We sell robot builders our 200 V amplifiers and cable sets, but they buy the motor elsewhere. I want our own AC servo motor for a robot axis: 750 W, 3000 rpm rated, 6000 top, with a 20-bit absolute encoder that keeps its turn count with the power off. It should creep smoothly too. Plan on 60,000 a year. We have our own lines and toolroom, so tooling is fine if it pays back in about a year. Factory cost should land near €90.

The amplifier is fixed: 4.7 A continuous, 16.9 A peak. From that I need 2.39 N m continuous and 8.36 N m peak, in 40 °C air on a 250 x 250 x 6 mm aluminium plate. It feeds the encoder 5 V, a battery line and an RS-485 pair. The gearboxes are fixed as well: 80 mm square flange, four 7 mm holes on a 90 mm circle with M6 cap screws put in from the motor side, 70 h7 pilot 3 mm high, 19 h6 shaft with its tip 40 mm from the mounting face, 6 x 6 x 22 key, M6 thread in the end. The shaft sees 392 N sideways 5 mm from its tip, and 147 N along it either way. Bearings should last 20,000 hours like that at 3000 rpm.

Room in the arm: 130 mm behind the mounting face, inside the flange outline except on the connector side, where you get 50 mm from the shaft axis. 3 kg at most. IP65 with the plugs on; the shaft exit sits in a closed joint, so it's exempt. Our plugs stay. The power plug needs a 24 x 5 mm recess, six contacts at 3.8 mm pitch (two spare for a later brake version) and two M2 threads 21 mm apart. The encoder plug needs a 15.6 x 5 mm recess and two M2 threads at opposite corners. Both on the same side, please.

# The design

**The window for the torque constant**

2.39 N m at the shaft, and 0.08 N m more for iron loss and friction, ask for at least 0.53 N m per A from 4.7 A with a warm motor. Voltage sets the other end: at 6000 rpm (628 rad/s), back-EMF uses up 200 V at √3 × 200 / 628 = 0.55 N m per A. A 44 mm core would have 0.55 cold, but warm magnets leave 0.92 × 0.55 = 0.51, too little. So the core is 48 mm long, which gives 0.60 cold and 0.55 warm, and field weakening has to help at top speed.

**Getting the core into 130 mm**

The speed and torque suit a direct drive, so there is no gearing. Ferrite magnets would be cheap, but they have under a third of NdFeB's remanence. The 48 mm NdFeB core would grow to about 158 mm, more than the whole body may have. So the rotor carries NdFeB, 3.25 mm thick in the middle of each pole and 2.5 mm at the edges, inside a stator of 75 mm outside and 47 mm bore. The air gap is 0.5 mm.

Eight poles face twelve teeth. Each phase has four coils of 37 turns, 148 in all. With an estimated 0.48 mWb a tooth, 4.44 × 400 Hz × 148 × 0.48 mWb = 126 V a phase, or 218 V between lines at 6000 rpm.

**Coils wound in the open**

A one-piece stator must be wound through its slots. A 2 mm lane for the needle takes 1 mm from each coil side, more than one 0.72 mm layer of wire. Twelve loose teeth wind well, but their bore must then be assembled round to suit a 0.5 mm gap.

I take a third way: a star of teeth joined at the bore by 0.5 mm bridges, inside a separate yoke ring. Coils are wound on PPS-GF40 bobbins, slid on from outside, and closed in by the yoke. The bridges leak some flux, about 0.5 × 48 mm² × 2 T = 0.05 mWb each. Star, yoke and rotor core are each 96 stampings of 0.5 mm electrical steel. A ring-shaped FR4 board links the coils, so no wires are joined by hand from coil to coil.

**Magnets that stay put and pull evenly**

Eight poles on twelve teeth cog every 360/24 = 15°. The magnets therefore stand in two rows 7.5° apart, half a period. One rotor lamination does both: its poles stand 3.75° off its key, and the rear half of the stack is turned over.

The 16 magnets weigh 133 g. At 6000 rpm they load the 0.2 mm glass-fibre sleeve to about 20 MPa, which is low for banding tape. A brass ring at each end takes the balancing holes.

**Shaft and bearings**

The bearing centres are 79 mm apart, and the side load acts 43 mm ahead of the front one. That bearing carries 392 × 122 / 79 = 605 N, the rear one 213 N. With 147 N of pull and 60 N of spring preload, the front equivalent load is about 0.56 × 605 + 2 × 207 = 753 N. A 6204, rated about 12.8 kN, gives (12.8/0.753)³ million turns, or 27,300 h at 3000 rpm. The slimmer 6004, at 9.4 kN, gives about 10,800 h and loses.

The front bearing is fixed between its shoulder and a spring-steel plate. The rear 6202 slides against a wave washer, since the aluminium housing grows more than the shaft. The C45 shaft sees 392 N × 36 mm at its 19 mm circlip groove, 21 MPa in bending.

**A housing in slices**

A frame milled from solid starts as a 1.1 kg block and ends near 0.16 kg; the €90 aim rules that out. A deep cast pot needs draft: 1.2° over 64 mm is 1.3 mm a side, where the finished wall is only 2 mm at the flats. An extruded 6063 frame has no draft and is sawn, bored and drilled. Its ends are closed by A380 brackets, die-cast and turned where they locate.

Four M4 screws, 85 mm long, tie the slices together. Few shops stock that length, but 240,000 a year are worth a run of their own. At 1.2 N m each pulls about 1.5 kN, and friction between the faces holds some 4 × 1,500 N × 0.15 × 41.5 mm = 37 N m against the 8.36 N m peak.

The yoke is shrunk into the frame with 0.08 mm of interference. Over 80 K the aluminium bore outgrows the steel by 0.066 mm, so most of that grip goes. Potting resin fills four pockets in the frame and locks the stator; each takes 8.36 / (4 × 0.0381 m) = 55 N.

**Taking 96 W out**

2.39 N m takes (2.39 + 0.08) / 0.55 = 4.5 A, at which copper loses 3 × 4.5² × 0.82 Ω × 1.44 = 72 W hot. With iron and friction I estimate 96 W and a 94 K rise, so 134 °C in 40 °C air. The amplifier's full 4.7 A would bring about 142 °C. That calls for class F insulation and for filled resin, which carries heat from the coil heads to yoke, frame and flange.

**Two sockets on one side**

An extrusion cannot form a socket, so a moulded PBT-GF30 band, 9 mm long, sits behind the frame and insulates the six brass contacts. Plastic would creep under the tie screws, so steel sleeves carry their force through it. The encoder socket screws to the cover.

The phase leads are 0.75 mm² and loop round the rear bearing's hub to their contacts. Earth goes to a screw in the rear bracket. Seven thin wires join the encoder socket to its board.

The front spigot has an O-ring, the band's faces liquid gasket, the cover a rubber gasket and the encoder socket a sponge one. Contacts are sealed with epoxy. The shaft leaves through a 0.3 mm gap.

**Reading a million steps**

A glass disc with 512-line tracks needs each line divided by 2,048 to give 2²⁰ steps. It sits between a light source in a die-cast carrier and a receiver under the board, 1.1 mm away. A small magnet on the hub is there for counting turns on the battery; the board's sensors for it, and its other chips, are not drawn. The hub is 430 stainless, which grows nearly as glass does. Centred to 0.005 mm, the track at 14 mm radius still gives an error of about 74 arcseconds; one step is 1.2.

**Order of assembly and service**

1. Build, magnetise and balance the rotor, then fix it in the front bracket. The plate screws stand at 28 mm radius, so a driver passes the 46 mm rotor.
2. Guide the potted stator over it, add the band and solder the phase leads.
3. Add the wave washer, solder the earth lead with the rear bracket held aside, then fit the bracket and tighten the ties.
4. Fit carrier, disc and board, and store the angle between disc and poles on the board.
5. Plug in the harness and close the cover.

Four cover screws reach the encoder. A new board or disc needs that angle set again, and a potted stator is replaced whole.

**Check against the brief**

- 2.39 N m continuous (750 W): not shown yet. Magnets near 95 °C lose about 8%, and 24 W of iron loss and friction brake the shaft at 314 rad/s: 0.60 × 4.7 × 0.92 − 24/314 = 2.5 N m. Flux and heat are estimates, so that 5% margin must be calculated and tested. A 44 mm core would stop at 2.3 N m.
- 8.36 N m peak: to be tested; 0.55 × 16.9 − 0.08 = 9.2 N m leaves only 9% for saturation of the iron, to be calculated first.
- 6000 rpm: to be tested. The 48 mm core has a cold back-EMF of 218 V, above the supply, so the speed itself needs field weakening, not only torque there. Whether the amplifier can do that is to be asked; if not, fewer turns would reach 6000 rpm but miss 2.39 N m, so the buyer must choose which to lower.
- Smooth creep: to be tested.
- 20 bits: the arithmetic is met; the turn sensors, RS-485 driver and other chips must go onto the board before signal noise and turn counting are tested. It is resolution, not accuracy.
- 80 mm flange, 7 mm holes on 90 mm, 70 h7 pilot, 19 h6 shaft, M6 thread and 6 x 6 x 22 key: met. A plain 10 mm M6 head passes the band with only 0.2 mm to spare, a knurled one of 10.2 mm with 0.1 mm; either can move outward.
- Plugs: 3.8 mm pitch, M2 threads and 24 x 5 and 15.6 x 5 mm recess mouths are met. Draft narrows the power recess by 0.2 mm and the encoder recess by 0.1 mm at the floor, so the recesses must be widened unless the plug drawings allow it; the fit is to be tested.
- Shaft loads: met. Notched and with torsion, 4 × √(21² + 3 × 6²) = 94 MPa, against about 250 MPa in fatigue for C45.
- Bearing life: met on fatigue, 27,300 h against 20,000; grease life is to be calculated and tested.
- Length: met, 119 of 130 mm. Outline: open; 79.8 mm leaves 0.1 mm a side for the band's 0.15 mm play, so the band must be narrower. Connector side: met by the sockets, 44.9 of 50 mm from the axis; the plugs' height must come from the buyer.
- Mass: met, within 2.7 kg against 3 kg; the pieces add up to about 2.5 kg.
- IP65: to be tested.
- €90 and a year's payback on tooling: not costed; both must be before release. Extruded frame, cast brackets, stampings and the connection board serve it.
- The motor has no temperature sensor; it relies on the amplifier's overload protection. The buyer has yet to confirm that this trips below 155 °C, or the coils need a sensor.

design.py (build123d, millimetres) builds the pieces and their assembly, and ends with product, the parts list, where each made piece names the folder of its shop programs. Its other words: bodies: what moves as one, the first standing still; joins: how the copies of a body hold; joints: a tree, each at 0 in the pose drawn; cables: drawn only; order: each copy with the way it comes from, and how far; show: about six seconds of the product at work; stands: false if it is held, hung or bolted down; mounted: what a wall, door or bench holds; part_of: the larger machine; in_place: wound, tied or threaded where it sits; yearly: how many are made in a year; spec: the ratings, loads, sizes and flows of such a product; drives: what moves each axis; tolerances: datums, sizes and fits that matter, by piece. Part 1 of 2:

FILE: design.py
"""750 W AC servo motor with an 80 mm flange and a 20-bit absolute encoder.

The pieces are drawn along Z, which runs from the mounting face back to the encoder; the sockets face +Y.
"""
import functools
import math

from build123d import *


# Mounting face: 80 mm servo flange, holes on a 90 circle, pilot 70 h7, shaft 19 h6, key 6 x 6 to DIN 6885
FLANGE, FLANGE_T, FLANGE_R = 80, 8, 9
BOLT_CIRCLE, BOLT_HOLE = 90, 7
PILOT_D, PILOT_H = 70, 3
SHAFT_D, SHAFT_OUT = 19, 40
KEY_W, KEY_L, KEYWAY_DEPTH, KEY_Z = 6, 22, 3.5, -26.5
KEYWAY_W, KEYWAY_L = KEY_W - 0.02, KEY_L + 0.2  # P9 to DIN 6885
END_THREAD, END_THREAD_L = 6, 10

# Housing: length, size across the flats, width of a flat and radius of its edges
FRONT_L, FRONT_FLAT, FRONT_EDGE = 15, 50, 2
FRAME_L, FRAME_ACROSS, FRAME_FLAT, FRAME_EDGE = 64, 79, 50, 1
BAND_L, BAND_ACROSS, BAND_FLAT, BAND_EDGE = 9, 79.8, 51, 0.8
REAR_L, REAR_ACROSS, REAR_FLAT, REAR_EDGE = 8.5, 79.8, 50.6, 1
GASKET_GAP, GASKET_T = 1, 1.2
COVER_L, COVER_ACROSS, COVER_FLAT, COVER_EDGE = 21.5, 79, 49.4, 2
CHANNEL_R, COVER_CHANNEL_R = 9, 5.5
FRAME_Z = FRONT_L
BAND_Z = FRAME_Z + FRAME_L
REAR_Z = BAND_Z + BAND_L
COVER_Z = REAR_Z + REAR_L + GASKET_GAP
STOCK = 0.6  # on the cast faces that are machined
DRAFT, CORE_DRAFT, MOULD_DRAFT, FOOT_R = 1.2, 3, 0.6, 0.5
LEAD_IN, NOSE_R = 0.5, 0.4
PILOT_PLAY, SPIGOT_PLAY, PRESS = 0.02, 0.01, 0.04

# Tie screws and cover screws stand in two opposite pinwheels
CORNER_X, CORNER_Y = 21.2, 35.7
TIE_D, TIE_L, TIE_HOLE, TIE_THREAD_L = 4, 85, 4.6, 9.5
TIE_EAR, TIE_POCKET_R, WASHER_T = 3.2, 4.4, 0.5
LIMITER_D, LIMITER_BORE = 6, 4.3  # sleeves that carry the tie screws' force through the band
COVER_EAR, COVER_POCKET_R, COVER_HOLE = 12.3, 3.5, 3.4
SIDE_CORE_X, SIDE_CORE_Y, SIDE_CORE_D = 16, 36.9, 2.6

# Bearings (bore, outside, width, over the inner ring)
FRONT_BEARING, FRONT_BEARING_Z = (20, 47, 14, 28.6), 1
REAR_BEARING, REAR_BEARING_Z = (15, 35, 11, 21.4), 81.5
BEARING_PRESS, WAVE_GAP, WAVE_T = 0.01, 1.2, 0.4
CIRCLIP_T, CIRCLIP_GROOVE_D, CIRCLIP_GROOVE_W = 1.2, 19, 1.3
PLATE_D, PLATE_BORE, PLATE_T, PLATE_GAP, PLATE_HOLE = 64, 40, 1.5, 0.2, 3.4
PLATE_Z = FRONT_BEARING_Z + FRONT_BEARING[2]
PLATE_SCREW_R, PLATE_THREAD_L = 28, 8

# Inside of the brackets
SPIGOT_D, SPIGOT_BORE, SPIGOT_L = 74, 69, 3.5
SEAL_CORD, SEAL_GROOVE_D, SEAL_GROOVE_W, SEAL_Z = 1, 72.4, 1.5, 16.4
FRONT_HUB_D, FRONT_WEB_Z, FRONT_RELIEF_D, FRONT_RELIEF_Z, FRONT_SHAFT_HOLE = 53, 2, 41, -1, 20.6
SKIRT_L, SKIRT_BORE, SKIRT_GAP = 11.5, 70.6, 28.5
REAR_HUB_D, REAR_HUB_L, REAR_WEB_Z, REAR_SHAFT_HOLE = 40.5, 6, 5, 13
REAR_SEAT_Z = REAR_BEARING_Z + REAR_BEARING[2] + WAVE_GAP - REAR_Z
COVER_PILOT_D, COVER_PILOT_BORE, COVER_PILOT_H = 68.6, 64, 2.5
COVER_STOP_D, COVER_STOP_R, GASKET_BORE = 70.2, 0.2, 70.6
REGISTER_D, REGISTER_DEPTH = 55, 0.7
EARTH_R, EARTH_ANGLE, EARTH_BOSS_D, EARTH_BOSS_H, EARTH_THREAD_L = 27.5, 345, 7.5, 1, 6
LUG_T, EARTH_WASHER_T = 0.8, 0.45
COVER_BORE, COVER_WALL, COVER_BAY_W, COVER_BACK_R = 69, 2.2, 29, 1.4
COVER_CORE_X, COVER_CORE_Y, COVER_CORE_D = 19.8, 34.6, 6

# Stator: a star of 12 teeth, joined by thin bridges, inside a yoke ring
SLOTS, FIRST_TOOTH = 12, 135
STATOR_D, STATOR_BORE, CORE_Z, CORE_L, LAMINATION_T = 75, 47, 24.5, 48, 0.5
LAMINATIONS, YOKE_D = round(CORE_L / LAMINATION_T), STATOR_D + 2 * PRESS
TOOTH_W, NOTCH_W, SHOE_R, TOOTH_R, YOKE_R = 5.9, 6, 24.4, 34.2, 33.65
BRIDGE_T, BRIDGE_W = 0.5, 3.5
BOBBIN_H, BOBBIN_WALL, BOBBIN_OVERHANG = 9.1, 0.8, 5
BOBBIN_PLAY, STACK_PLAY = 0.34, 0.6
BARREL_W, BARREL_L, BARREL_R = 7.8, CORE_L + 2.2, 1.1
INNER_FLANGE_W, OUTER_FLANGE_W = 12.7, 15.2
# 37 turns a coil, 4 coils in series a phase, in star: 148 turns on 0.48 mWb give 0.60 N m per A and 218 V at 6000 rpm.
# A phase has 0.82 ohm cold; the rated 96 W of loss leave through resin, yoke, frame and flange at 94 K of rise (class F).
WIRE_D, ENAMEL, LAYER_PITCH, TURN_PITCH, FIRST_TURN = 0.7, 0.007, 0.72, 0.735, 1.24
LAYERS = ((9, 0), (0, 8), (8, 0), (0, 8), (8, 4))  # first and last place of each layer, counted from the inner flange
LINK_BOARD_D, LINK_BOARD_BORE, LINK_BOARD_T, COIL_HOLE, LEAD_HOLE, LEAD_R = 68, 44.4, 1.2, 1, 1.2, 29.4
LINK_BOARD_Z = CORE_Z + CORE_L + BOBBIN_OVERHANG
COIL_TAIL = BOBBIN_OVERHANG + LINK_BOARD_T + 0.5
POTTING_Z, POTTING_END, POTTING_D = 19, 79.6, 69.4
RESIN_KEY_D, RESIN_KEY_DEPTH, RESIN_KEY_R, RESIN_KEY_ANGLES = 3, 6, 38.1, (18, 162, 198, 342)
LEAD_D, WIRE_LEAD_D = 1.5, 0.8

# Rotor: 8 poles in two offset rows
POLES, SKEW = 8, 7.5
CORE_D, CORE_BORE, RIB_W, RIB_H = 39, 24, 1, 0.7
CORE_KEY_W, CORE_KEY_H, CORE_SLOT_W, CORE_SLOT_DEPTH = 3.8, 1.3, 4, 1.5
ROTOR_D, SLEEVE_T, MAGNET_EDGE, GLUE = 46, 0.2, 2.5, 0.05
BALANCE_D, BALANCE_T = 40, 3
COLLAR_D, REAR_SHOULDER_D, NECK_D, STUB_D = 26, 19.5, 12, 8
COLLAR_END = CORE_Z - BALANCE_T
SEAT_END = CORE_Z + CORE_L + BALANCE_T + 1
JOURNAL_END = REAR_BEARING_Z + REAR_BEARING[2] + 0.5
HUB_Z, STUB_L, STUB_PLAY, STUB_THREAD_L = 98, 4.5, 0.01, 8.5
RELIEF_W, RELIEF_DEPTH = 0.8, 0.2

# Encoder
HUB_D, HUB_L, HUB_BORE_L, HUB_FLANGE_D, HUB_FLANGE_T, HUB_NOSE_D = 14, 9.5, 5, 20, 1.5, 9
DISC_D, DISC_T, DISC_SEAT, TRACK_R, TRACK_ANGLE = 33.2, 1, 5.5, 14, 270
COUNT_MAGNET_D, COUNT_MAGNET_T = 13, 1.2
CARRIER_Z = REAR_Z + REAR_L - REGISTER_DEPTH
CARRIER_D, CARRIER_BORE, CARRIER_T, CARRIER_PILOT_H, CARRIER_STEP_D, CARRIER_STEP_H = 57, 16, 4.2, 1, 35, 1
POST_D, POST_H, POST_R, POST_ANGLES, POST_THREAD_L = 5.5, 10.7, 23.5, (90, 205, 325), 5.5
CARRIER_SCREW_R, CARRIER_SCREW_ANGLES, CARRIER_HOLE = 24, (30, 150, 245), 2.9
LED_D, LED_HOLE, LED_GROOVE_W, LED_GROOVE_DEPTH, LED_LEAD_Z = 4.7, 4.8, 6.4, 2.4, 1.5
DUST_BORE, DUST_WALL, DUST_H, DUST_LUG_R, DUST_LUG_W, DUST_HOLE = 35.3, 1.4, 6.2, 22.5, 6, 2.4
BOARD_D, BOARD_BORE, BOARD_T, BOARD_HOLE = 54, 11, 1.6, 2.7
BOARD_Z = CARRIER_Z + POST_H
HARNESS_POLES, HEADER_PITCH, HEADER_MOUTH_R, HEADER_L, HEADER_H, PLUG_OUT = 7, 1.25, 24.5, 4.2, 3.4, 1.2
RECEIVER_W, RECEIVER_T = 5, 0.9

# Power socket: six tabs, from +X earth, W, V, U and two spares for a brake
POWER_Z, POWER_W, POWER_L, POWER_SEAT_W = 83.7, 24, 5, 25.4
POWER_FLOOR, POWER_BLOCK_Y, POWER_WALL = 34, 31.8, 1.5
POWER_PINS, POWER_PITCH, TAB_W, TAB_T, TAB_H, TAB_TAIL = 6, 3.8, 1.8, 0.8, 5, 6
TAB_SHANK, BARB = 1.2, 0.04
PLUG_SCREW_PITCH, PLUG_SCREW_Z, PLUG_SCREW_SINK = 21, 76, 2.8

# Encoder socket: the data pair between the two prongs of the shield contact, the supply and battery pairs at the ends
SIGNAL_X, SIGNAL_Z, PAD_Y, PAD_Z, PAD_X = -14.2, 109.7, 40, 100.3, -4
SIGNAL_W, SIGNAL_L, SIGNAL_R, SIGNAL_PLATE_T, SIGNAL_H = 19.4, 17, 2.8, 1.8, 4.2
SIGNAL_BLOCK_W, SIGNAL_BLOCK_L, SIGNAL_SLOT_W, SIGNAL_SLOT_L, SIGNAL_FLOOR = 18, 14.6, 15.6, 5, 1
SIGNAL_SCREW_X, SIGNAL_SCREW_Y, SIGNAL_HOLE, SIGNAL_THREAD_L = 6.5, 5, 2.3, 4.4
PIN_W, PIN_T, PIN_H, PIN_TAIL, PIN_SHOULDER = 0.8, 0.6, 3, 4.5, 1.3
INSERT_D, INSERT_L = 3, 3
DATA_PITCH, END_PAIR_X, END_PAIR_PITCH, SHIELD_X, SHIELD_Y = 2.2, 6.5, 1.5, 3.9, -1.3
WINDOW_W, WINDOW_L, WINDOW_R, SIGNAL_SPIGOT_H = 15.6, 5.2, 1.5, 1.4
SOCKET_GASKET_GAP, SOCKET_GASKET_T = 0.7, 1
FOOT_X, FOOT_Y, FOOT_PLAY = 4.6, 4.4, 0.3  # the socket's four feet set the gasket's squeeze
SIGNAL_Y = PAD_Y + SOCKET_GASKET_GAP


def slope(degrees):
    return math.tan(math.radians(degrees))


def polar(radius, degrees):
    return radius * math.cos(math.radians(degrees)), radius * math.sin(math.radians(degrees))


def pinwheel(x, y):
    return [(x, y), (-y, x), (-x, -y), (y, -x)]


def row(count, pitch):
    return [((count - 1) / 2 - k) * pitch for k in range(count)]


TIES = pinwheel(-CORNER_X, CORNER_Y)
COVER_SCREWS = pinwheel(CORNER_X, CORNER_Y)
SIDE_CORES = pinwheel(SIDE_CORE_X, SIDE_CORE_Y) + pinwheel(-SIDE_CORE_X, SIDE_CORE_Y)
BOLTS = pinwheel(*polar(BOLT_CIRCLE / 2, 45))
PLATE_SCREWS = pinwheel(PLATE_SCREW_R, 0)
CARRIER_SCREWS = [polar(CARRIER_SCREW_R, a) for a in CARRIER_SCREW_ANGLES]
POSTS = [polar(POST_R, a) for a in POST_ANGLES]
DUST_SCREWS = [(DUST_LUG_R, 0), (-DUST_LUG_R, 0)]
EARTH = polar(EARTH_R, EARTH_ANGLE)
RESIN_KEYS = [polar(RESIN_KEY_R, a) for a in RESIN_KEY_ANGLES]
TRACK = polar(TRACK_R, TRACK_ANGLE)
TOOTH_ANGLES = [FIRST_TOOTH + 360 / SLOTS * k for k in range(SLOTS)]
SIGNAL_SCREWS = [(-SIGNAL_SCREW_X, SIGNAL_SCREW_Y), (SIGNAL_SCREW_X, -SIGNAL_SCREW_Y)]
SIGNAL_INSERTS = [(-x, y) for x, y in SIGNAL_SCREWS]
SHIELD_PINS = [(x, SHIELD_Y) for x in (SHIELD_X, -SHIELD_X)]
SIGNAL_PINS = [(x, 0) for x in row(2, DATA_PITCH)] + [(x, y) for x in (-END_PAIR_X, END_PAIR_X) for y in row(2, END_PAIR_PITCH)]
PAD_SCREWS = [(SIGNAL_X + x, SIGNAL_Z - COVER_Z - y) for x, y in SIGNAL_SCREWS]
PLUG_SCREWS = [(x, PLUG_SCREW_Z - FRAME_Z) for x in row(2, PLUG_SCREW_PITCH)]
BOTTOM = (Align.CENTER, Align.CENTER, Align.MIN)
TOP = (Align.CENTER, Align.CENTER, Align.MAX)


def level(z):
    return Plane.XY.offset(z)


def facing_front(z):
    """The plane at z that looks toward the shaft's end; its X is mirrored."""
    return Plane((0, 0, z), x_dir=(-1, 0, 0), z_dir=(0, 0, -1))


def on_top(x, y, z):
    """The plane through that point that looks out of the socket side."""
    return Plane((x, y, z), x_dir=(1, 0, 0), z_dir=(0, 1, 0))


def shape(corners, plane=Plane.XY):
    """A face through corners; a third number rounds its corner."""
    with BuildSketch(plane) as face:
        turning = sum(a[0] * b[1] - a[1] * b[0] for a, b in zip(corners, [*corners[1:], corners[0]]))
        Polygon(*[c[:2] for c in (corners if turning > 0 else corners[::-1])], align=None)
        for radius in {c[2] for c in corners if len(c) > 2}:
            fillet([face.vertices().sort_by_distance((*c[:2], 0))[0] for c in corners if c[2:] == (radius,)], radius)
    return face.sketch


def half_section(*corners):
    """A face through (radius, z) corners, to revolve about Z."""
    return shape(corners, Plane.XZ)


def drafted(sketch, height, degrees):
    """A sketch drawn out along its normal, with sides that lean in by that angle."""
    base = Plane(sketch.faces()[0])
    with BuildPart() as prism:
        extrude(sketch, height)
        draft(prism.faces().filter_by(lambda side: abs(side.normal_at().dot(base.z_dir)) < 0.01), base, degrees)
    return prism.part


def quartered(corners):
    """Corners of one quarter, repeated round the axis."""
    return [(*pinwheel(*c[:2])[k], *c[2:]) for k in range(4) for c in corners]


def housing_corners(across, flat, edge, channel=CHANNEL_R):
    """The housing's outline: a square with a channel along each corner."""
    return quartered([(across / 2, flat / 2, edge), (flat / 2, flat / 2, channel), (flat / 2, across / 2, edge)])


def screw_pocket(x, y, radius, z):
    """The floor of a pocket round a screw head, open to both sides of its corner."""
    sx, sy, out = math.copysign(1, x), math.copysign(1, y), 12
    near_x, near_y = x - sx * radius, y - sy * radius
    return shape([(near_x, near_y, radius), (x + sx * out, near_y), (x + sx * out, y + sy * out), (near_x, y + sy * out)], level(z))


def tapped_hole(d, pitch, length, drilled):
    """A blind thread from z = 0 down, with its deeper core hole and the drill's point."""
    core = (d - pitch) / 2
    return revolve(half_section((0, 0), (d / 2, 0), (d / 2, -length), (core, -length), (core, -drilled), (0, -drilled - core * slope(20))),
        Axis.Z, mode=Mode.PRIVATE)


def drilled_hole(d, depth):
    """A blind hole from z = 0 down, with the drill's point."""
    return revolve(half_section((0, 0), (d / 2, 0), (d / 2, -depth), (0, -depth - d / 2 * slope(31))), Axis.Z, mode=Mode.PRIVATE)


def cast_ring(inner, outer, root, tip):
    """A drafted ring that stands on the face at z = root, with rounded feet; the radii hold at its tip."""
    spread, sunk = abs(tip - root) * slope(CORE_DRAFT), root - math.copysign(0.2, tip - root)
    foot = spread + FOOT_R + 0.05

    def side(r, way):
        return [(r, tip), (r + way * spread, root, FOOT_R), (r + way * foot, root), (r + way * foot, sunk)] if r else [(0, tip), (0, sunk)]

    return half_section(*side(outer, 1), *side(inner, -1)[::-1])


def core_pin(d, depth):
    """A cored hole from z = 0 down."""
    return revolve(half_section((0, 0), (d / 2, 0), (d / 2 - depth * slope(CORE_DRAFT), -depth, FOOT_R + 0.1), (0, -depth)),
        Axis.Z, mode=Mode.PRIVATE)


# ---------------------------------------------------------------- housing


@functools.cache
def front_bracket_casting():
    grow, back, spigot_end = 2 * STOCK * slope(DRAFT), FRONT_L + STOCK, FRONT_L + SPIGOT_L + STOCK
    face, seat_r, lean = -PILOT_H - STOCK, FRONT_BEARING[1] / 2 - STOCK, slope(CORE_DRAFT)
    with BuildPart() as casting:
        with BuildSketch(level(-STOCK)):
            RectangleRounded(FLANGE + grow, FLANGE + grow, FLANGE_R)
        extrude(amount=FLANGE_T + STOCK, taper=DRAFT)
        add(drafted(shape(housing_corners(FLANGE + grow, FRONT_FLAT + grow, FRONT_EDGE), level(-STOCK)), back + STOCK, DRAFT))
        # pilot in front, spigot behind
        revolve(cast_ring(0, PILOT_D / 2 + STOCK, -STOCK, face), Axis.Z)
        revolve(cast_ring(SPIGOT_BORE / 2 - 0.1, SPIGOT_D / 2 + 0.4, back, spigot_end), Axis.Z)
        # bearing seat and shaft hole
        floor, relief = FRONT_BEARING_Z + STOCK, FRONT_RELIEF_Z + STOCK
        hole_r, relief_r = FRONT_SHAFT_HOLE / 2 - STOCK, FRONT_RELIEF_D / 2 - STOCK
        revolve(half_section((0, face), (hole_r - 0.2, face), (hole_r, relief), (relief_r - 0.15, relief, 0.8), (relief_r, floor),
            (seat_r + 0.3 - (back - floor) * lean, floor, 1), (seat_r + 0.3, back), (0, back)), Axis.Z, mode=Mode.SUBTRACT)
        # eight pockets between hub and wall leave four screw bosses and four ribs
        with BuildSketch(facing_front(back)) as pockets:
            Circle(SPIGOT_BORE / 2 - 0.9)
            Circle(FRONT_HUB_D / 2, mode=Mode.SUBTRACT)
            for width, start in ((6, 0), (2, 45)):
                with PolarLocations(PLATE_SCREW_R, 4, start):
                    Rectangle(16, width, mode=Mode.SUBTRACT)
            fillet(pockets.vertices(), 2)
        extrude(amount=back - FRONT_WEB_Z, taper=CORE_DRAFT, mode=Mode.SUBTRACT)
        fillet(casting.edges().filter_by_position(Axis.Z, FRONT_WEB_Z - 0.01, FRONT_WEB_Z + 0.01), 1)
        # cored leads of the tie and mounting holes, and twelve cores that keep the corners' walls even
        for places, d, depth in ((TIES, 3.1, 9), (COVER_SCREWS, TIE_HOLE + 0.4, 14), (SIDE_CORES, SIDE_CORE_D + 0.8, 10)):
            with Locations(*[(x, y, back) for x, y in places]):
                add(core_pin(d, depth), mode=Mode.SUBTRACT)
        with Locations(*[(x, y, FLANGE_T) for x, y in BOLTS]):
            add(core_pin(BOLT_HOLE - STOCK, FLANGE_T + STOCK), mode=Mode.SUBTRACT)
    return casting.part


def make_front_bracket():
    pilot_r, spigot_r, seat_r = PILOT_D / 2, (SPIGOT_D - SPIGOT_PLAY) / 2, FRONT_BEARING[1] / 2
    spigot_end, hub_end, hole_r = FRONT_L + SPIGOT_L, PLATE_Z - PLATE_GAP, FRONT_SHAFT_HOLE / 2
    groove = (SEAL_Z - SEAL_GROOVE_W / 2, SEAL_Z + SEAL_GROOVE_W / 2)
    with BuildPart() as bracket:
        add(front_bracket_casting())
        # all that is turned: mounting face, pilot, joint face, spigot with its O-ring groove, hub face and bearing seat
        revolve(half_section(
            (0, -PILOT_H - 2), (FLANGE, -PILOT_H - 2), (FLANGE, 0), (pilot_r, 0, NOSE_R), (pilot_r, LEAD_IN - PILOT_H),
            (pilot_r - LEAD_IN, -PILOT_H), (0, -PILOT_H)), Axis.Z, mode=Mode.SUBTRACT)
        revolve(half_section(
            (0, -PILOT_H), (hole_r, -PILOT_H), (hole_r, FRONT_RELIEF_Z), (FRONT_RELIEF_D / 2, FRONT_RELIEF_Z, NOSE_R),
            (FRONT_RELIEF_D / 2, FRONT_BEARING_Z),
            (seat_r, FRONT_BEARING_Z, NOSE_R), (seat_r, hub_end - LEAD_IN), (seat_r + LEAD_IN, hub_end),
            (SPIGOT_BORE / 2 + 0.2, hub_end, NOSE_R), (SPIGOT_BORE / 2 + 0.2, spigot_end),
            (spigot_r - LEAD_IN, spigot_end), (spigot_r, spigot_end - LEAD_IN), (spigot_r, groove[1]), (SEAL_GROOVE_D / 2, groove[1]),
            (SEAL_GROOVE_D / 2, groove[0]), (spigot_r, groove[0]),
            (spigot_r, FRONT_L, NOSE_R), (FLANGE, FRONT_L), (FLANGE, spigot_end + 2), (0, spigot_end + 2)), Axis.Z, mode=Mode.SUBTRACT)
        with Locations(*BOLTS):
            Hole(BOLT_HOLE / 2)
        with Locations(*[(x, y, FRONT_L) for x, y in TIES]):
            add(tapped_hole(TIE_D, 0.7, TIE_THREAD_L, TIE_THREAD_L + 2.5), mode=Mode.SUBTRACT)
        with Locations(*[(x, y, hub_end) for x, y in PLATE_SCREWS]):
            add(tapped_hole(3, 0.5, PLATE_THREAD_L, PLATE_THREAD_L + 2), mode=Mode.SUBTRACT)
    return bracket.part


def frame_section(bore):
    """The extruded section: four holes pass the tie screws, four more keep the walls even."""
    with BuildSketch() as section:
        add(shape(housing_corners(FRAME_ACROSS, FRAME_FLAT, FRAME_EDGE)))
        Circle(bore / 2, mode=Mode.SUBTRACT)
        with Locations(*TIES, *COVER_SCREWS):
            Circle(TIE_HOLE / 2, mode=Mode.SUBTRACT)
    return section.sketch


def make_frame():
    front_r, core_r, shoulder = SPIGOT_D / 2, STATOR_D / 2, CORE_Z - FRAME_Z
    with BuildPart() as frame:
        extrude(frame_section(SPIGOT_D), FRAME_L)
        # the stator is shrunk in from behind, against the shoulder
        revolve(half_section((0, 0), (front_r + LEAD_IN, 0), (front_r, LEAD_IN), (front_r, shoulder), (core_r, shoulder),
            (core_r, FRAME_L - 0.3), (core_r + 0.3, FRAME_L), (0, FRAME_L)), Axis.Z, mode=Mode.SUBTRACT)
        # four pockets, which the resin fills, lock the stator when the warm frame loosens its grip
        with Locations(*[(x, y, FRAME_L) for x, y in RESIN_KEYS]):
            add(drilled_hole(RESIN_KEY_D, RESIN_KEY_DEPTH), mode=Mode.SUBTRACT)
        # two M2 threads for the power plug
        with Locations(*[on_top(x, FRAME_ACROSS / 2, z) for x, z in PLUG_SCREWS]):
            CounterSinkHole(1, PLUG_SCREW_SINK / 2, 6, 90)
    return frame.part


def power_recess():
    """The room of the power plug, and the slots of the six tabs."""
    z, depth = POWER_Z - BAND_Z, BAND_ACROSS / 2 - POWER_FLOOR
    with BuildPart() as room:
        with BuildSketch(-on_top(0, BAND_ACROSS / 2, z)):
            RectangleRounded(POWER_W, POWER_L, 0.6)
        extrude(amount=depth, taper=1)
        with Locations(*[(x, POWER_BLOCK_Y - 1, z) for x in row(POWER_PINS, POWER_PITCH)]):
            Box(TAB_SHANK, depth, TAB_T, align=(Align.CENTER, Align.MIN, Align.CENTER))
    return room.part


def band_rooms():
    """All that runs through the band along the axis: the bore, less the socket's block, and the holes in the corners."""
    block_w, block_z = POWER_W + 2 * POWER_WALL, POWER_Z - BAND_Z - POWER_L / 2 - POWER_WALL
    lean = BAND_L * slope(MOULD_DRAFT)
    with BuildPart() as rooms:
        Cone(STATOR_D / 2 + 0.15 + lean, STATOR_D / 2 + 0.15, BAND_L, align=BOTTOM)
        with BuildSketch(facing_front(BAND_L)):
            with Locations((0, POWER_BLOCK_Y - 0.05)):
                RectangleRounded(block_w, 12, 1, align=(Align.CENTER, Align.MIN))
        extrude(amount=BAND_L - block_z, taper=MOULD_DRAFT, mode=Mode.SUBTRACT)
        for places, d in ((TIES, LIMITER_D - 2 * PRESS), (COVER_SCREWS, TIE_HOLE), (SIDE_CORES, SIDE_CORE_D)):
            with Locations(*places):
                Cone(d / 2 + lean, d / 2, BAND_L, align=BOTTOM)
    return rooms.part


def band_body():
    top, seat = BAND_ACROSS / 2, FRAME_ACROSS / 2
    corners = housing_corners(BAND_ACROSS, BAND_FLAT, BAND_EDGE)
    # the plug's gasket lies in a seat that is level with the frame
    corners[3:3] = [(POWER_SEAT_W / 2 + 0.3, top), (POWER_SEAT_W / 2, seat), (-POWER_SEAT_W / 2, seat), (-POWER_SEAT_W / 2 - 0.3, top)]
    with BuildPart() as body:
        extrude(shape(corners), BAND_L, taper=MOULD_DRAFT)
    return body.part


def make_socket_band():
    with BuildPart() as band:
        add(band_body())
        add(band_rooms(), mode=Mode.SUBTRACT)
        add(power_recess(), mode=Mode.SUBTRACT)
    return band.part


@functools.cache
def rear_bracket_casting():
    grow, lean, back = 2 * STOCK * slope(DRAFT), slope(CORE_DRAFT), REAR_L + STOCK
    tip, hub_tip, rim = -SKIRT_L - STOCK, -REAR_HUB_L - STOCK, back + COVER_PILOT_H
    seat_r, seat_z, floor = REAR_BEARING[1] / 2 - STOCK + 0.3, REAR_SEAT_Z - STOCK, back - REGISTER_DEPTH
    skirt_r, hole_r = STATOR_D / 2 + 0.4, REAR_SHAFT_HOLE / 2 - STOCK
    with BuildPart() as casting:
        add(drafted(shape(housing_corners(REAR_ACROSS + grow, REAR_FLAT + grow, REAR_EDGE), level(-STOCK)), back + STOCK, DRAFT))
        # the skirt passes through the band and centres in the frame; the ring behind centres the cover
        revolve(cast_ring(0, skirt_r, -STOCK, tip), Axis.Z)
        revolve(cast_ring(COVER_PILOT_BORE / 2 - STOCK, COVER_STOP_D / 2 + 0.3, back, rim), Axis.Z)
        revolve(half_section((0, floor), (REGISTER_D / 2 - STOCK - 0.1, floor), (REGISTER_D / 2 - STOCK, back), (0, back)),
            Axis.Z, mode=Mode.SUBTRACT)
        # the room for the leads, the hub and its seat
        revolve(half_section(
            (0, tip), (SKIRT_BORE / 2, tip), (SKIRT_BORE / 2 - (REAR_WEB_Z - tip) * slope(2.4), REAR_WEB_Z, 1.5),
            (REAR_HUB_D / 2 + (REAR_WEB_Z - hub_tip) * lean, REAR_WEB_Z, 1.5), (REAR_HUB_D / 2, hub_tip),
            (seat_r, hub_tip), (seat_r - (seat_z - hub_tip) * lean, seat_z, 1), (hole_r, seat_z), (hole_r - 0.3, floor), (0, floor)),
            Axis.Z, mode=Mode.SUBTRACT)
        # a gap in the skirt for the power socket
        with BuildSketch(level(tip)):
            with Locations((0, STATOR_D / 2)):
                Rectangle(SKIRT_GAP + 1, 14)
        extrude(amount=-tip - STOCK, taper=2.4, mode=Mode.SUBTRACT)
        # bosses for the encoder's screws, tied to the hub, and one for the earth screw
        with BuildSketch():
            for angle in CARRIER_SCREW_ANGLES:
                with Locations(polar(CARRIER_SCREW_R - 1.2, angle)):
                    SlotCenterToCenter(2.4, 6, rotation=angle)
        extrude(amount=REAR_WEB_Z + 1, taper=-CORE_DRAFT)
        height = REAR_WEB_Z + 1 + EARTH_BOSS_H + STOCK
        with Locations((*EARTH, REAR_WEB_Z + 1)):
            Cone(EARTH_BOSS_D / 2, EARTH_BOSS_D / 2 + height * lean, height, align=TOP)
        for x, y in TIES:
            add(drafted(screw_pocket(x, y, TIE_POCKET_R, TIE_EAR), back - TIE_EAR, -2), mode=Mode.SUBTRACT)
    return casting.part


def make_rear_bracket():
    skirt_r, seat_r, hole_r = (STATOR_D - SPIGOT_PLAY) / 2, REAR_BEARING[1] / 2, REAR_SHAFT_HOLE / 2
    rim, floor, pilot_r = REAR_L + COVER_PILOT_H, REAR_L - REGISTER_DEPTH, COVER_PILOT_D / 2
    stop, stop_r = REAR_L + GASKET_GAP, COVER_STOP_D / 2
    with BuildPart() as bracket:
        add(rear_bracket_casting())
        # turned from the front: joint face, skirt, hub face, and the seat in which the bearing slides
        revolve(half_section(
            (0, -SKIRT_L - 2), (FLANGE, -SKIRT_L - 2), (FLANGE, 0), (skirt_r, 0, NOSE_R), (skirt_r, LEAD_IN - SKIRT_L),
            (skirt_r - LEAD_IN, -SKIRT_L), (REAR_HUB_D / 2 + 2, -SKIRT_L), (REAR_HUB_D / 2 + 2, -REAR_HUB_L),
            (seat_r + LEAD_IN, -REAR_HUB_L), (seat_r, LEAD_IN - REAR_HUB_L), (seat_r, REAR_SEAT_Z, NOSE_R), (hole_r, REAR_SEAT_Z),
            (hole_r, floor), (0, floor)), Axis.Z, mode=Mode.SUBTRACT)
        # turned from behind: gasket face, the cover's pilot, the bare step that stops and earths the cover, and the encoder's register
        revolve(half_section(
            (0, floor), (REGISTER_D / 2, floor, NOSE_R), (REGISTER_D / 2, REAR_L), (COVER_PILOT_BORE / 2, REAR_L, NOSE_R),
            (COVER_PILOT_BORE / 2, rim), (pilot_r - LEAD_IN, rim), (pilot_r, rim - LEAD_IN),
            (pilot_r, stop, COVER_STOP_R), (stop_r, stop), (stop_r, REAR_L, COVER_STOP_R),
            (FLANGE, REAR_L), (FLANGE, rim + 2), (0, rim + 2)), Axis.Z, mode=Mode.SUBTRACT)
        # the gap in the skirt is milled level with the joint face
        with Locations((0, STATOR_D / 2, 0)):
            Box(SKIRT_GAP + 2, 14, SKIRT_L + 1, align=TOP, mode=Mode.SUBTRACT)
        for places, d in ((TIES, TIE_HOLE), (COVER_SCREWS, 3), (CARRIER_SCREWS, 2.5)):
            with Locations(*places):
                Hole(d / 2)
        with Locations(Pos(*EARTH, -EARTH_BOSS_H) * Rot(180, 0, 0)):
            add(tapped_hole(3, 0.5, EARTH_THREAD_L, EARTH_THREAD_L + 1), mode=Mode.SUBTRACT)
            Cylinder(4.5, 1, align=BOTTOM, mode=Mode.SUBTRACT)
    return bracket.part


def cover_opening(grow=0.0, z=0.0):
    """The mouth of the cover: a round room with a bay in each flat."""
    reach, half = COVER_ACROSS / 2 - COVER_WALL + grow, COVER_BAY_W / 2 + grow
    with BuildSketch(level(z)) as mouth:
        Circle(COVER_BORE / 2 + grow)
        Rectangle(2 * reach, 2 * half)
        Rectangle(2 * half, reach, align=(Align.CENTER, Align.MAX))
        with Locations((-2, 0)):
            Rectangle(half + 2, reach, align=(Align.MIN, Align.MIN))
        fillet(mouth.vertices().filter_by(lambda v: math.hypot(v.X, v.Y) > COVER_BORE / 2 + 1), 2)
    return mouth.sketch


def cover_room():
    depth = COVER_L - COVER_WALL
    with BuildPart() as room:
        extrude(cover_opening(STOCK * slope(2.2), -STOCK), depth + STOCK, taper=2.2)
        fillet(room.faces().sort_by(Axis.Z)[-1].edges(), 1)
    return room.part


def cover_window():
    """The way of the harness through the cover's wall."""
    with BuildPart() as window:
        with BuildSketch(-on_top(SIGNAL_X, PAD_Y + STOCK, SIGNAL_Z - COVER_Z)):
            RectangleRounded(WINDOW_W + 0.1, WINDOW_L + 0.1, WINDOW_R)
        extrude(amount=18, taper=2.4)
    return window.part


@functools.cache
def cover_body():
    across, flat = (size / 2 + STOCK * slope(DRAFT) for size in (COVER_ACROSS, COVER_FLAT))
    notch_x, notch_y = CORNER_X - COVER_POCKET_R + 0.3, CORNER_Y - COVER_POCKET_R + 0.3
    top, side, pad_top = COVER_ACROSS / 2, -flat, PAD_Y + 0.3 + COVER_L * slope(DRAFT)
    with BuildPart() as body:
        # behind each screw's ear the corner is left open for its head
        add(drafted(shape(quartered([
            (across, flat, COVER_EDGE), (flat, flat, COVER_CHANNEL_R), (flat, notch_y, COVER_EDGE), (notch_x, notch_y, COVER_POCKET_R),
            (notch_x, across, COVER_EDGE)]), level(-STOCK)), COVER_L + STOCK, DRAFT))
        fillet(body.faces().sort_by(Axis.Z)[-1].edges(), COVER_BACK_R)
        add(drafted(shape(housing_corners(2 * across, 2 * flat, COVER_EDGE, COVER_CHANNEL_R), level(-STOCK)), COVER_EAR + STOCK, DRAFT))
        # the pad of the encoder socket rises by a ramp in front and at its side
        with BuildPart(mode=Mode.PRIVATE) as pad:
            extrude(shape([(side, top - 4), (PAD_X + 4, top - 4), (PAD_X + 0.5, top - 0.5), (PAD_X - (pad_top - top), pad_top),
                (side, pad_top)], level(-STOCK)), COVER_L + STOCK, taper=DRAFT)
            start = PAD_Z - COVER_Z
            extrude(shape([(top - 5, -2), (top - 5, start - 6), (top + 3, start + 3 * 0.8), (top + 3, -2)], Plane.YZ), FLANGE,
                both=True, mode=Mode.SUBTRACT)
        add(pad.part)
    return body.part


@functools.cache
def cover_casting():
    with BuildPart() as casting:
        add(cover_body())
        add(cover_room(), mode=Mode.SUBTRACT)
        add(cover_window(), mode=Mode.SUBTRACT)
        add(cover_pins(), mode=Mode.SUBTRACT)
    return casting.part


def cover_pins():
    """Cored holes in the corners: leads for the screws, and four that keep the wall even, the one under the pad short."""
    idle = pinwheel(-COVER_CORE_X, COVER_CORE_Y)
    with BuildPart() as pins:
        for places, d, depth in ((COVER_SCREWS, 3.2, 9), (idle[1:], COVER_CORE_D, 18), (idle[:1], COVER_CORE_D, 5.5)):
            with Locations(*[Pos(x, y, -STOCK) * Rot(180, 0, 0) for x, y in places]):
                add(core_pin(d, depth))
    return pins.part


def make_encoder_cover():
    with BuildPart() as cover:
        add(cover_casting())
        Box(2 * FLANGE, 2 * FLANGE, 2, align=TOP, mode=Mode.SUBTRACT)
        with Locations(on_top(0, PAD_Y, COVER_L / 2)):
            Box(FLANGE, FLANGE, 3, align=BOTTOM, mode=Mode.SUBTRACT)
        with Locations(*COVER_SCREWS):
            Hole(COVER_HOLE / 2)
        with Locations(*[on_top(x, PAD_Y, z) for x, z in PAD_SCREWS]):
            add(tapped_hole(2, 0.4, SIGNAL_THREAD_L, SIGNAL_THREAD_L + 1), mode=Mode.SUBTRACT)
    return cover.part


def make_cover_gasket():
    with BuildPart() as gasket:
        with BuildSketch():
            add(shape(housing_corners(COVER_ACROSS, COVER_FLAT, COVER_EDGE, COVER_CHANNEL_R)))
            Circle(GASKET_BORE / 2, mode=Mode.SUBTRACT)
            with Locations(*COVER_SCREWS):
                Circle(COVER_HOLE / 2, mode=Mode.SUBTRACT)
        extrude(amount=GASKET_T)
    return gasket.part


# ---------------------------------------------------------------- stator


def around(corners, count):
    """Corners of one pitch, repeated round the axis."""
    return [(*polar(math.hypot(*c[:2]), math.degrees(math.atan2(c[1], c[0])) + 360 / count * k), *c[2:]) for k in range(count) for c in corners]


def slot_corners(reach):
    """The slot between the tooth on +X and the next, from reach down to the bridge and up again."""
    half = 180 / SLOTS
    cos, sin = polar(1, half)
    shoe = (SHOE_R - BRIDGE_W / 2 * sin) / cos
    side = [(reach, TOOTH_W / 2), (SHOE_R, TOOTH_W / 2), *[(r * cos + BRIDGE_W / 2 * sin, r * sin - BRIDGE_W / 2 * cos)
        for r in (shoe, STATOR_BORE / 2 + BRIDGE_T)]]
    return side + [polar(math.hypot(x, y), 2 * half - math.degrees(math.atan2(y, x))) for x, y in side[::-1]]


def yoke_corners():
    """The inside of the yoke: twelve flats as wide as a bobbin, each with a notch for a tooth."""
    notch = [(YOKE_R, -NOTCH_W / 2), (TOOTH_R, -NOTCH_W / 2), (TOOTH_R, NOTCH_W / 2), (YOKE_R, NOTCH_W / 2)]
    return around([(YOKE_R, -OUTER_FLANGE_W / 2), *notch, (YOKE_R, OUTER_FLANGE_W / 2)], SLOTS)


def make_tooth_lamination():
    with BuildPart() as lamination:
        with BuildSketch():
            add(shape(around(slot_corners(TOOTH_R + PRESS / 2), SLOTS)))
            Circle(STATOR_BORE / 2, mode=Mode.SUBTRACT)
        extrude(amount=LAMINATION_T)
    return lamination.part


def make_yoke_lamination():
    with BuildPart() as lamination:
        with BuildSketch():
            Circle(YOKE_D / 2)
            add(shape(yoke_corners()), mode=Mode.SUBTRACT)
        extrude(amount=LAMINATION_T)
    return lamination.part


def bobbin_body():
    """The bobbin stands on the tooth's shoe: Z points away from the motor's axis, Y along it."""
    length, lean = CORE_L + 2 * BOBBIN_OVERHANG, slope(MOULD_DRAFT)
    with BuildPart() as body:
        for width, z, way in ((INNER_FLANGE_W, 0, 1), (OUTER_FLANGE_W, BOBBIN_H, -1)):
            half, edge = width / 2, z + way * BOBBIN_WALL
            extrude(shape([(-half, z), (half, z), (half, edge), (0, edge + way * half * lean), (-half, edge)], Plane.XZ), length / 2, both=True)
        with BuildSketch():
            RectangleRounded(BARREL_W, BARREL_L, BARREL_R)
        extrude(amount=BOBBIN_H)
    return body.part


def bobbin_window():
    with BuildPart() as window:
        with BuildSketch():
            Rectangle(TOOTH_W + BOBBIN_PLAY, CORE_L + STACK_PLAY)
        extrude(amount=BOBBIN_H, taper=MOULD_DRAFT)
    return window.part


def make_bobbin():
    with BuildPart() as bobbin:
        add(bobbin_body())
        add(bobbin_window(), mode=Mode.SUBTRACT)
    return bobbin.part


def turn_place(layer, place):
    """Where the wire lies in the coil: from the barrel's middle, and from the shoe."""
    return BARREL_W / 2 + (layer + 0.5) * LAYER_PITCH, FIRST_TURN + place * TURN_PITCH


COIL_START = turn_place(0, LAYERS[0][0])
COIL_FINISH = (-turn_place(len(LAYERS) - 1, 0)[0], turn_place(0, LAYERS[-1][1] + 1 / 3)[1])


def winding():
    """The corners that the wire passes, as (corner, layer, place, layers risen, places moved).

    It moves on by a third of a place at three corners, and rises at the fourth.
    """
    corners = []
    for layer, (first, last) in enumerate(LAYERS):
        way = 1 if last > first else -1
        for place in range(first, last, way):
            corners += [(corner, layer, place + way * corner / 3, 0, way / 3) for corner in range(3)]
            corners += [(3, layer, place + way, int(place + way == last), 0)]
    return corners[:-2]


def make_coil():
    """Enamelled wire in five layers on the barrel; both ends lead to the connection board."""
    tail = CORE_L / 2 + COIL_TAIL
    with BuildPart() as coil:
        with BuildLine() as wire:
            spot = Vector(COIL_START[0], tail, COIL_START[1])
            for corner, layer, place, rise, move in winding():
                out, on = (Vector(*polar(1, -90 * k)) for k in (corner, corner + 1))
                centre = Vector((out + on).X * (BARREL_W / 2 - BARREL_R), (out + on).Y * (BARREL_L / 2 - BARREL_R),
                    turn_place(layer, place)[1]) + on * rise * LAYER_PITCH
                radius, climb = BARREL_R + (layer + 0.5) * LAYER_PITCH, move * TURN_PITCH
                Line(spot, centre + out * radius)
                spot = centre + on * radius + (0, 0, climb)
                if move:
                    quarter = Helix(4 * abs(climb), abs(climb), radius, lefthand=move > 0, mode=Mode.PRIVATE)
                    add(Pos(centre) * Rot(0, 0, -90 * corner) * Rot(180 * (move < 0), 0, 0) * quarter)
                else:
                    TangentArc(centre + out * radius, spot, tangent=on)
            Line(spot, (spot.X, tail, spot.Z))
        with BuildSketch(on_top(COIL_START[0], tail, COIL_START[1])):
            Circle(WIRE_D / 2 + ENAMEL)
        sweep(path=wire.wire(), is_frenet=True, clean=False)
    return coil.part


def wound_bobbin():
    """The room that a bobbin and its coil take in the resin."""
    with BuildPart() as room:
        add(bobbin_body())
        for layer, places in enumerate(LAYERS[3:], 3):
            floor, build = max(turn_place(layer, min(places) - 0.5)[1], BOBBIN_WALL / 2) - 0.1, (layer + 1) * LAYER_PITCH
            with BuildSketch(level(floor)):
                RectangleRounded(BARREL_W + 2 * build, BARREL_L + 2 * build, BARREL_R + build)
            extrude(amount=BOBBIN_H - BOBBIN_WALL / 2 - floor)
    return room.part


def on_tooth(angle):
    """The place of a bobbin and its coil."""
    return Plane((*polar(SHOE_R, angle), CORE_Z + CORE_L / 2), x_dir=(*polar(1, angle + 90), 0), z_dir=(*polar(1, angle), 0)).location


def coil_end(angle, end):
    return tuple((on_tooth(angle) * Pos(end[0], 0, end[1])).position)[:2]


COIL_STARTS = [coil_end(a, COIL_START) for a in TOOTH_ANGLES]
COIL_FINISHES = [coil_end(a, COIL_FINISH) for a in TOOTH_ANGLES]
PHASE_PADS = [polar(LEAD_R, a - 6) for a in TOOTH_ANGLES[:3]]


def make_connection_board():
    with BuildPart() as board:
        with BuildSketch():
            Circle(LINK_BOARD_D / 2)
            Circle(LINK_BOARD_BORE / 2, mode=Mode.SUBTRACT)
            for places, d in ((COIL_STARTS + COIL_FINISHES, COIL_HOLE), (PHASE_PADS, LEAD_HOLE)):
                with Locations(*places):
                    Circle(d / 2, mode=Mode.SUBTRACT)
        extrude(amount=LINK_BOARD_T)
    return board.part


def make_stator_potting():
    """Resin round both coil heads and the connection board, joined through the slots; it backs the plug's screw holes."""
    bore_r, core_end, skirt = STATOR_BORE / 2 + 0.1, CORE_Z + CORE_L, REAR_Z - SKIRT_L - 0.5
    # the resin also fills the gaps between the wires and round the bobbins
    pole = wound_bobbin()
    with BuildPart() as potting:
        revolve(half_section((bore_r, POTTING_Z), (SPIGOT_D / 2, POTTING_Z), (SPIGOT_D / 2, CORE_Z), (bore_r, CORE_Z)), Axis.Z)
        revolve(half_section((bore_r, core_end), (STATOR_D / 2, core_end), (STATOR_D / 2, skirt), (POTTING_D / 2, skirt),
            (POTTING_D / 2, POTTING_END), (bore_r, POTTING_END)), Axis.Z)
        revolve(Rot(0, 0, 70) * half_section((POTTING_D / 2 - 1, skirt), (STATOR_D / 2, skirt), (STATOR_D / 2, BAND_Z - 0.5),
            (POTTING_D / 2 - 1, BAND_Z - 0.5)), Axis.Z, 40)
        with BuildSketch(level(CORE_Z)):
            with PolarLocations(STATOR_BORE / 2 + BRIDGE_T, SLOTS, FIRST_TOOTH + 180 / SLOTS):
                Rectangle(TOOTH_R - STATOR_BORE / 2 - BRIDGE_T, BRIDGE_W - 0.1, align=(Align.MIN, Align.CENTER))
        extrude(amount=CORE_L)
        with Locations(*[(x, y, skirt) for x, y in RESIN_KEYS]):
            Cylinder(RESIN_KEY_D / 2, skirt - BAND_Z + RESIN_KEY_DEPTH, align=TOP)
        add([on_tooth(a) * pole for a in TOOTH_ANGLES], mode=Mode.SUBTRACT)
        with Locations(*[(x, y, core_end) for x, y in COIL_STARTS + COIL_FINISHES]):
            Cylinder(WIRE_D / 2 + 0.05, COIL_TAIL + 0.1, align=BOTTOM, mode=Mode.SUBTRACT)
        with Locations((0, 0, LINK_BOARD_Z)):
            Cylinder(LINK_BOARD_D / 2, LINK_BOARD_T, align=BOTTOM, mode=Mode.SUBTRACT)
            with Locations(*PHASE_PADS):
                Cylinder(LEAD_D / 2 + 0.1, 5, align=BOTTOM, mode=Mode.SUBTRACT)
    return potting.part


def mirrored(side):
    return side + [(-x, y) for x, y in side[::-1]]


def shank_side(width, tail, held):
    """One edge of a flat contact below the socket's floor: solder tail, two barbs and the pressed shank."""
    root, barb, pitch = width / 2 - 0.1, width / 2 + BARB, held / 3
    return [(root, -tail), (root, -held), (barb, pitch - held), (root, pitch - held), (barb, -pitch), (root, -pitch),
        (width / 2 + PRESS / 2, -pitch / 2), (width / 2 + PRESS / 2, 0)]


def tab_side(width, height):
    """One edge of a contact's point."""
    return [(width / 2, height - width / 2), (width / 4, height)]


PIN_SHANK = shank_side(PIN_W, PIN_TAIL, SIGNAL_FLOOR + SIGNAL_SPIGOT_H)
PIN_COLLAR, PIN_POINT = [(PIN_SHOULDER / 2, 0), (PIN_SHOULDER / 2, PIN_W)], [(PIN_W / 2, PIN_W), *tab_side(PIN_W, PIN_H)]
SIGNAL_CONTACT = mirrored(PIN_SHANK + PIN_COLLAR + PIN_POINT)
POWER_CONTACT = mirrored([*shank_side(TAB_SHANK, TAB_TAIL, POWER_FLOOR - POWER_BLOCK_Y), (TAB_W / 2, 0), *tab_side(TAB_W, TAB_H)])


def shield_corners():
    """Two pins whose shoulders run together into a bridge."""
    return mirrored([
        *[(SHIELD_X - x, y) for x, y in PIN_SHANK[::-1]], *[(SHIELD_X + x, y) for x, y in PIN_SHANK + PIN_COLLAR + PIN_POINT],
        *[(SHIELD_X - x, y) for x, y in PIN_POINT[::-1]]])


def make_power_contact():
    with BuildPart() as contact:
        extrude(shape(POWER_CONTACT), TAB_T)
    return contact.part


def make_earth_lug():
    with BuildPart() as lug:
        with BuildSketch():
            Circle(2.8)
            Rectangle(3, 6, align=(Align.CENTER, Align.MIN))
            Circle(1.6, mode=Mode.SUBTRACT)
        extrude(amount=LUG_T)
        with Locations(on_top(0, 5, 1.5)):
            Cylinder(1.5, 4, align=BOTTOM)
    return lug.part


# ---------------------------------------------------------------- rotor


def shaft_outline():
    """(radius, z) from the output end to the encoder's stub; each fit has a lead-in, and a relief at its shoulder."""
    out, front, core = SHAFT_D / 2, (FRONT_BEARING[0] + BEARING_PRESS) / 2, (CORE_BORE + PRESS) / 2
    rear, stub, end = (REAR_BEARING[0] + BEARING_PRESS) / 2, (STUB_D - STUB_PLAY) / 2, HUB_Z + STUB_L
    return [
        (out - LEAD_IN, -SHAFT_OUT), (out, LEAD_IN - SHAFT_OUT), (out, -PILOT_H - 1), (front, -PILOT_H), (front, PLATE_Z), (COLLAR_D / 2, PLATE_Z),
        (COLLAR_D / 2, COLLAR_END), (core, COLLAR_END), (core, SEAT_END - 1), (core - 0.3, SEAT_END), (REAR_SHOULDER_D / 2, SEAT_END, NOSE_R),
        (REAR_SHOULDER_D / 2, REAR_BEARING_Z),
        (rear, REAR_BEARING_Z), (rear, JOURNAL_END - LEAD_IN), (rear - LEAD_IN, JOURNAL_END), (NECK_D / 2, JOURNAL_END, NOSE_R),
        (NECK_D / 2, HUB_Z), (stub, HUB_Z), (stub, end - LEAD_IN), (stub - LEAD_IN, end)]


# root diameter, start and width of the circlip's groove and of the four reliefs
SHAFT_GROOVES = [
    (CIRCLIP_GROOVE_D, FRONT_BEARING_Z - CIRCLIP_GROOVE_W, CIRCLIP_GROOVE_W),
    (FRONT_BEARING[0] - 2 * RELIEF_DEPTH, PLATE_Z - RELIEF_W, RELIEF_W),
    (CORE_BORE - 2 * RELIEF_DEPTH, COLLAR_END, RELIEF_W),
    (REAR_BEARING[0] - 2 * RELIEF_DEPTH, REAR_BEARING_Z, RELIEF_W),
    (STUB_D - 2 * RELIEF_DEPTH, HUB_Z, RELIEF_W)]
END_CENTRE, STUB_CENTRE = 7.4, 4

def make_shaft():
    end = HUB_Z + STUB_L
    with BuildPart() as shaft:
        revolve(half_section((0, -SHAFT_OUT), *shaft_outline(), (0, end)), Axis.Z)
        for root, z, width in SHAFT_GROOVES:
            revolve(half_section((root / 2, z), (COLLAR_D, z), (COLLAR_D, z + width), (root / 2, z + width)), Axis.Z, mode=Mode.SUBTRACT)
        # a thread in each end, with a 60 degree centre for grinding
        for place, d, pitch, length, centre in (
                (Pos(0, 0, -SHAFT_OUT) * Rot(180, 0, 0), END_THREAD, 1, END_THREAD_L, END_CENTRE),
                (Pos(0, 0, end), 3, 0.5, STUB_THREAD_L, STUB_CENTRE)):
            with Locations(place):
                add(tapped_hole(d, pitch, length, length + 4 * pitch), mode=Mode.SUBTRACT)
                Cone(0, centre / 2, centre / 2 / slope(30), align=TOP, mode=Mode.SUBTRACT)
        with BuildSketch(-on_top(0, KEYWAY_DEPTH - SHAFT_D / 2, KEY_Z)):
            SlotOverall(KEYWAY_L, KEYWAY_W, rotation=90)
        # the slot for the core's keys runs out at the rear
        with BuildSketch(-on_top(0, CORE_SLOT_DEPTH - CORE_BORE / 2, (CORE_Z + SEAT_END) / 2)):
            SlotCenterToCenter(SEAT_END - CORE_Z, CORE_SLOT_W, rotation=90)
        extrude(amount=KEY_W, mode=Mode.SUBTRACT)
    return shaft.part


def make_key():
    with BuildPart() as key:
        with BuildSketch():
            SlotOverall(KEY_L, KEY_W, rotation=90)
        extrude(amount=KEY_W)
    return key.part


def make_rotor_lamination():
    """The poles stand half the skew off the key, so the rear half of the stack, turned over, sets the second row."""
    with BuildPart() as lamination:
        with BuildSketch():
            Circle(CORE_D / 2)
            with PolarLocations(CORE_D / 2, POLES, 180 / POLES - SKEW / 2):
                Rectangle(2 * RIB_H, RIB_W)
            Circle(CORE_BORE / 2, mode=Mode.SUBTRACT)
            with Locations((0, -CORE_BORE / 2)):
                Rectangle(CORE_KEY_W, 2 * CORE_KEY_H)
        extrude(amount=LAMINATION_T)
    return lamination.part


def make_magnet():
    """An arc that is thinner at its edges than in the middle."""
    inner, crown = CORE_D / 2 + GLUE, ROTOR_D / 2 - SLEEVE_T
    half = 180 / POLES - math.degrees((RIB_W / 2 + GLUE) / inner)
    with BuildPart() as magnet:
        with BuildSketch():
            with BuildLine():
                ThreePointArc(polar(inner, -half), (inner, 0), polar(inner, half))
                ThreePointArc(polar(inner + MAGNET_EDGE, -half), (crown, 0), polar(inner + MAGNET_EDGE, half))
                for way in (-half, half):
                    Line(polar(inner, way), polar(inner + MAGNET_EDGE, way))
            make_face()
        extrude(amount=CORE_L / 2)
    return magnet.part


def ring(outside, bore, height):
    with BuildPart() as part:
        with BuildSketch():
            Circle(outside / 2)
            Circle(bore / 2, mode=Mode.SUBTRACT)
        extrude(amount=height)
    return part.part


def make_balance_ring():
    # each rotor gets its own balancing holes, which are left out
    return ring(BALANCE_D, CORE_BORE, BALANCE_T)


def raceway(bore, outside):
    """Pitch radius and ball radius of a deep-groove bearing."""
    return (bore + outside) / 4, 0.15 * (outside - bore)


def make_inner_ring(bore, outside, width, over):
    pitch_r, ball_r = raceway(bore, outside)
    with BuildPart() as inner:
        add(ring(over, bore, width))
        with Locations((0, 0, width / 2)):
            Torus(pitch_r, ball_r + 0.03, mode=Mode.SUBTRACT)
    return inner.part


def make_outer_ring(bore, outside, width, over):
    """The outer ring with its row of balls and both seals."""
    pitch_r, ball_r = raceway(bore, outside)
    land = bore + outside - over
    with BuildPart() as outer:
        add(ring(outside, land, width))
        chamfer(outer.edges().filter_by(GeomType.CIRCLE).group_by(SortBy.RADIUS)[-1], 0.3)
        with Locations((0, 0, 0.3), (0, 0, width - 0.9)):
            add(ring(land + 1, over + 0.6, 0.6))
        with Locations((0, 0, width / 2)):
            Torus(pitch_r, ball_r)
    return outer.part


def make_circlip():
    with BuildPart() as clip:
        with BuildSketch():
            with Locations((0, -0.5)):
                Circle(CIRCLIP_GROOVE_D / 2 + 2.1)
            with Locations((2.6, 11.3), (-2.6, 11.3)):
                Circle(1.9)
                Circle(1, mode=Mode.SUBTRACT)
            Circle(CIRCLIP_GROOVE_D / 2, mode=Mode.SUBTRACT)
            Rectangle(1.6, CIRCLIP_GROOVE_D, align=(Align.CENTER, Align.MIN), mode=Mode.SUBTRACT)
        extrude(amount=CIRCLIP_T)
    return clip.part


def make_wave_washer():
    """Three waves that press the rear bearing's outer ring with 60 N."""
    # free, it is 2.3 high; it is drawn 0.3 higher than its gap
    rise = (WAVE_GAP + 0.3 - WAVE_T) / 2
    rims = [Edge.make_spline([Vector(*polar(d / 2, a), rise * (1 + math.cos(math.radians(3 * a)))) for a in range(0, 360, 15)],
        periodic=True) for d in (28, 34.2)]
    with BuildPart() as washer:
        add(Solid.extrude(Face.make_surface_from_curves(*rims), (0, 0, WAVE_T)))
    return washer.part


def make_bearing_plate():
    """It clamps the front bearing's outer ring."""
    # its screws spring it until its rim bears on the bosses; it is drawn flat
    with BuildPart() as plate:
        add(ring(PLATE_D, PLATE_BORE, PLATE_T))
        with Locations(*PLATE_SCREWS):
            Hole(PLATE_HOLE / 2)
    return plate.part


# ---------------------------------------------------------------- encoder


def hub_outline():
    """(radius, z) from the face on the shaft's shoulder to the nose: seats for the disc and for the counting magnet."""
    body, flange, seat, nose = HUB_D / 2, HUB_FLANGE_D / 2, HUB_D / 2 - GLUE, HUB_NOSE_D / 2 - GLUE
    under, top = DISC_SEAT - HUB_FLANGE_T, DISC_SEAT + DISC_T
    return [(body - 0.3, 0), (body, 0.3), (body, under), (flange, under), (flange, DISC_SEAT), (seat, DISC_SEAT), (seat, top - 0.3),
        (seat - 0.3, top), (nose, top), (nose, HUB_L - 0.3), (nose - 0.3, HUB_L)]


def make_encoder_hub():
    with BuildPart() as hub:
        revolve(half_section((1.7, HUB_L), (1.7, HUB_BORE_L), (STUB_D / 2, HUB_BORE_L), (STUB_D / 2, 0.3),
            (STUB_D / 2 + 0.3, 0), *hub_outline()), Axis.Z)
    return hub.part


def carrier_groove():
    """The light source sits in a groove underneath, through which its leads leave."""
    with BuildPart() as groove:
        with BuildSketch(level(-STOCK)):
            with Locations(polar(TRACK_R + 10, TRACK_ANGLE)):
                SlotCenterToCenter(20, LED_GROOVE_W + 0.6, rotation=TRACK_ANGLE)
        extrude(amount=LED_GROOVE_DEPTH + STOCK, taper=6)
    return groove.part


@functools.cache
def carrier_casting():
    lean, parting = slope(CORE_DRAFT), -STOCK
    top, rim_r = CARRIER_T + CARRIER_STEP_H, CARRIER_D / 2
    with BuildPart() as casting:
        revolve(half_section(
            (CARRIER_BORE / 2, parting), (rim_r, parting), (rim_r - (CARRIER_T + STOCK) * lean, CARRIER_T, 0.8),
            (CARRIER_STEP_D / 2, CARRIER_T), (CARRIER_STEP_D / 2 - 0.1, top),
            (CARRIER_BORE / 2 + (top + STOCK) * slope(4), top)), Axis.Z)
        with Locations(*[(x, y, CARRIER_T) for x, y in POSTS]):
            Cone(POST_D / 2 + 0.35, POST_D / 2, POST_H + STOCK - CARRIER_T, align=BOTTOM)
        fillet(casting.edges().filter_by(GeomType.CIRCLE).filter_by(lambda e: abs(e.radius - POST_D / 2 - 0.35) < 0.01), 0.8)
        add(carrier_groove(), mode=Mode.SUBTRACT)
    return casting.part
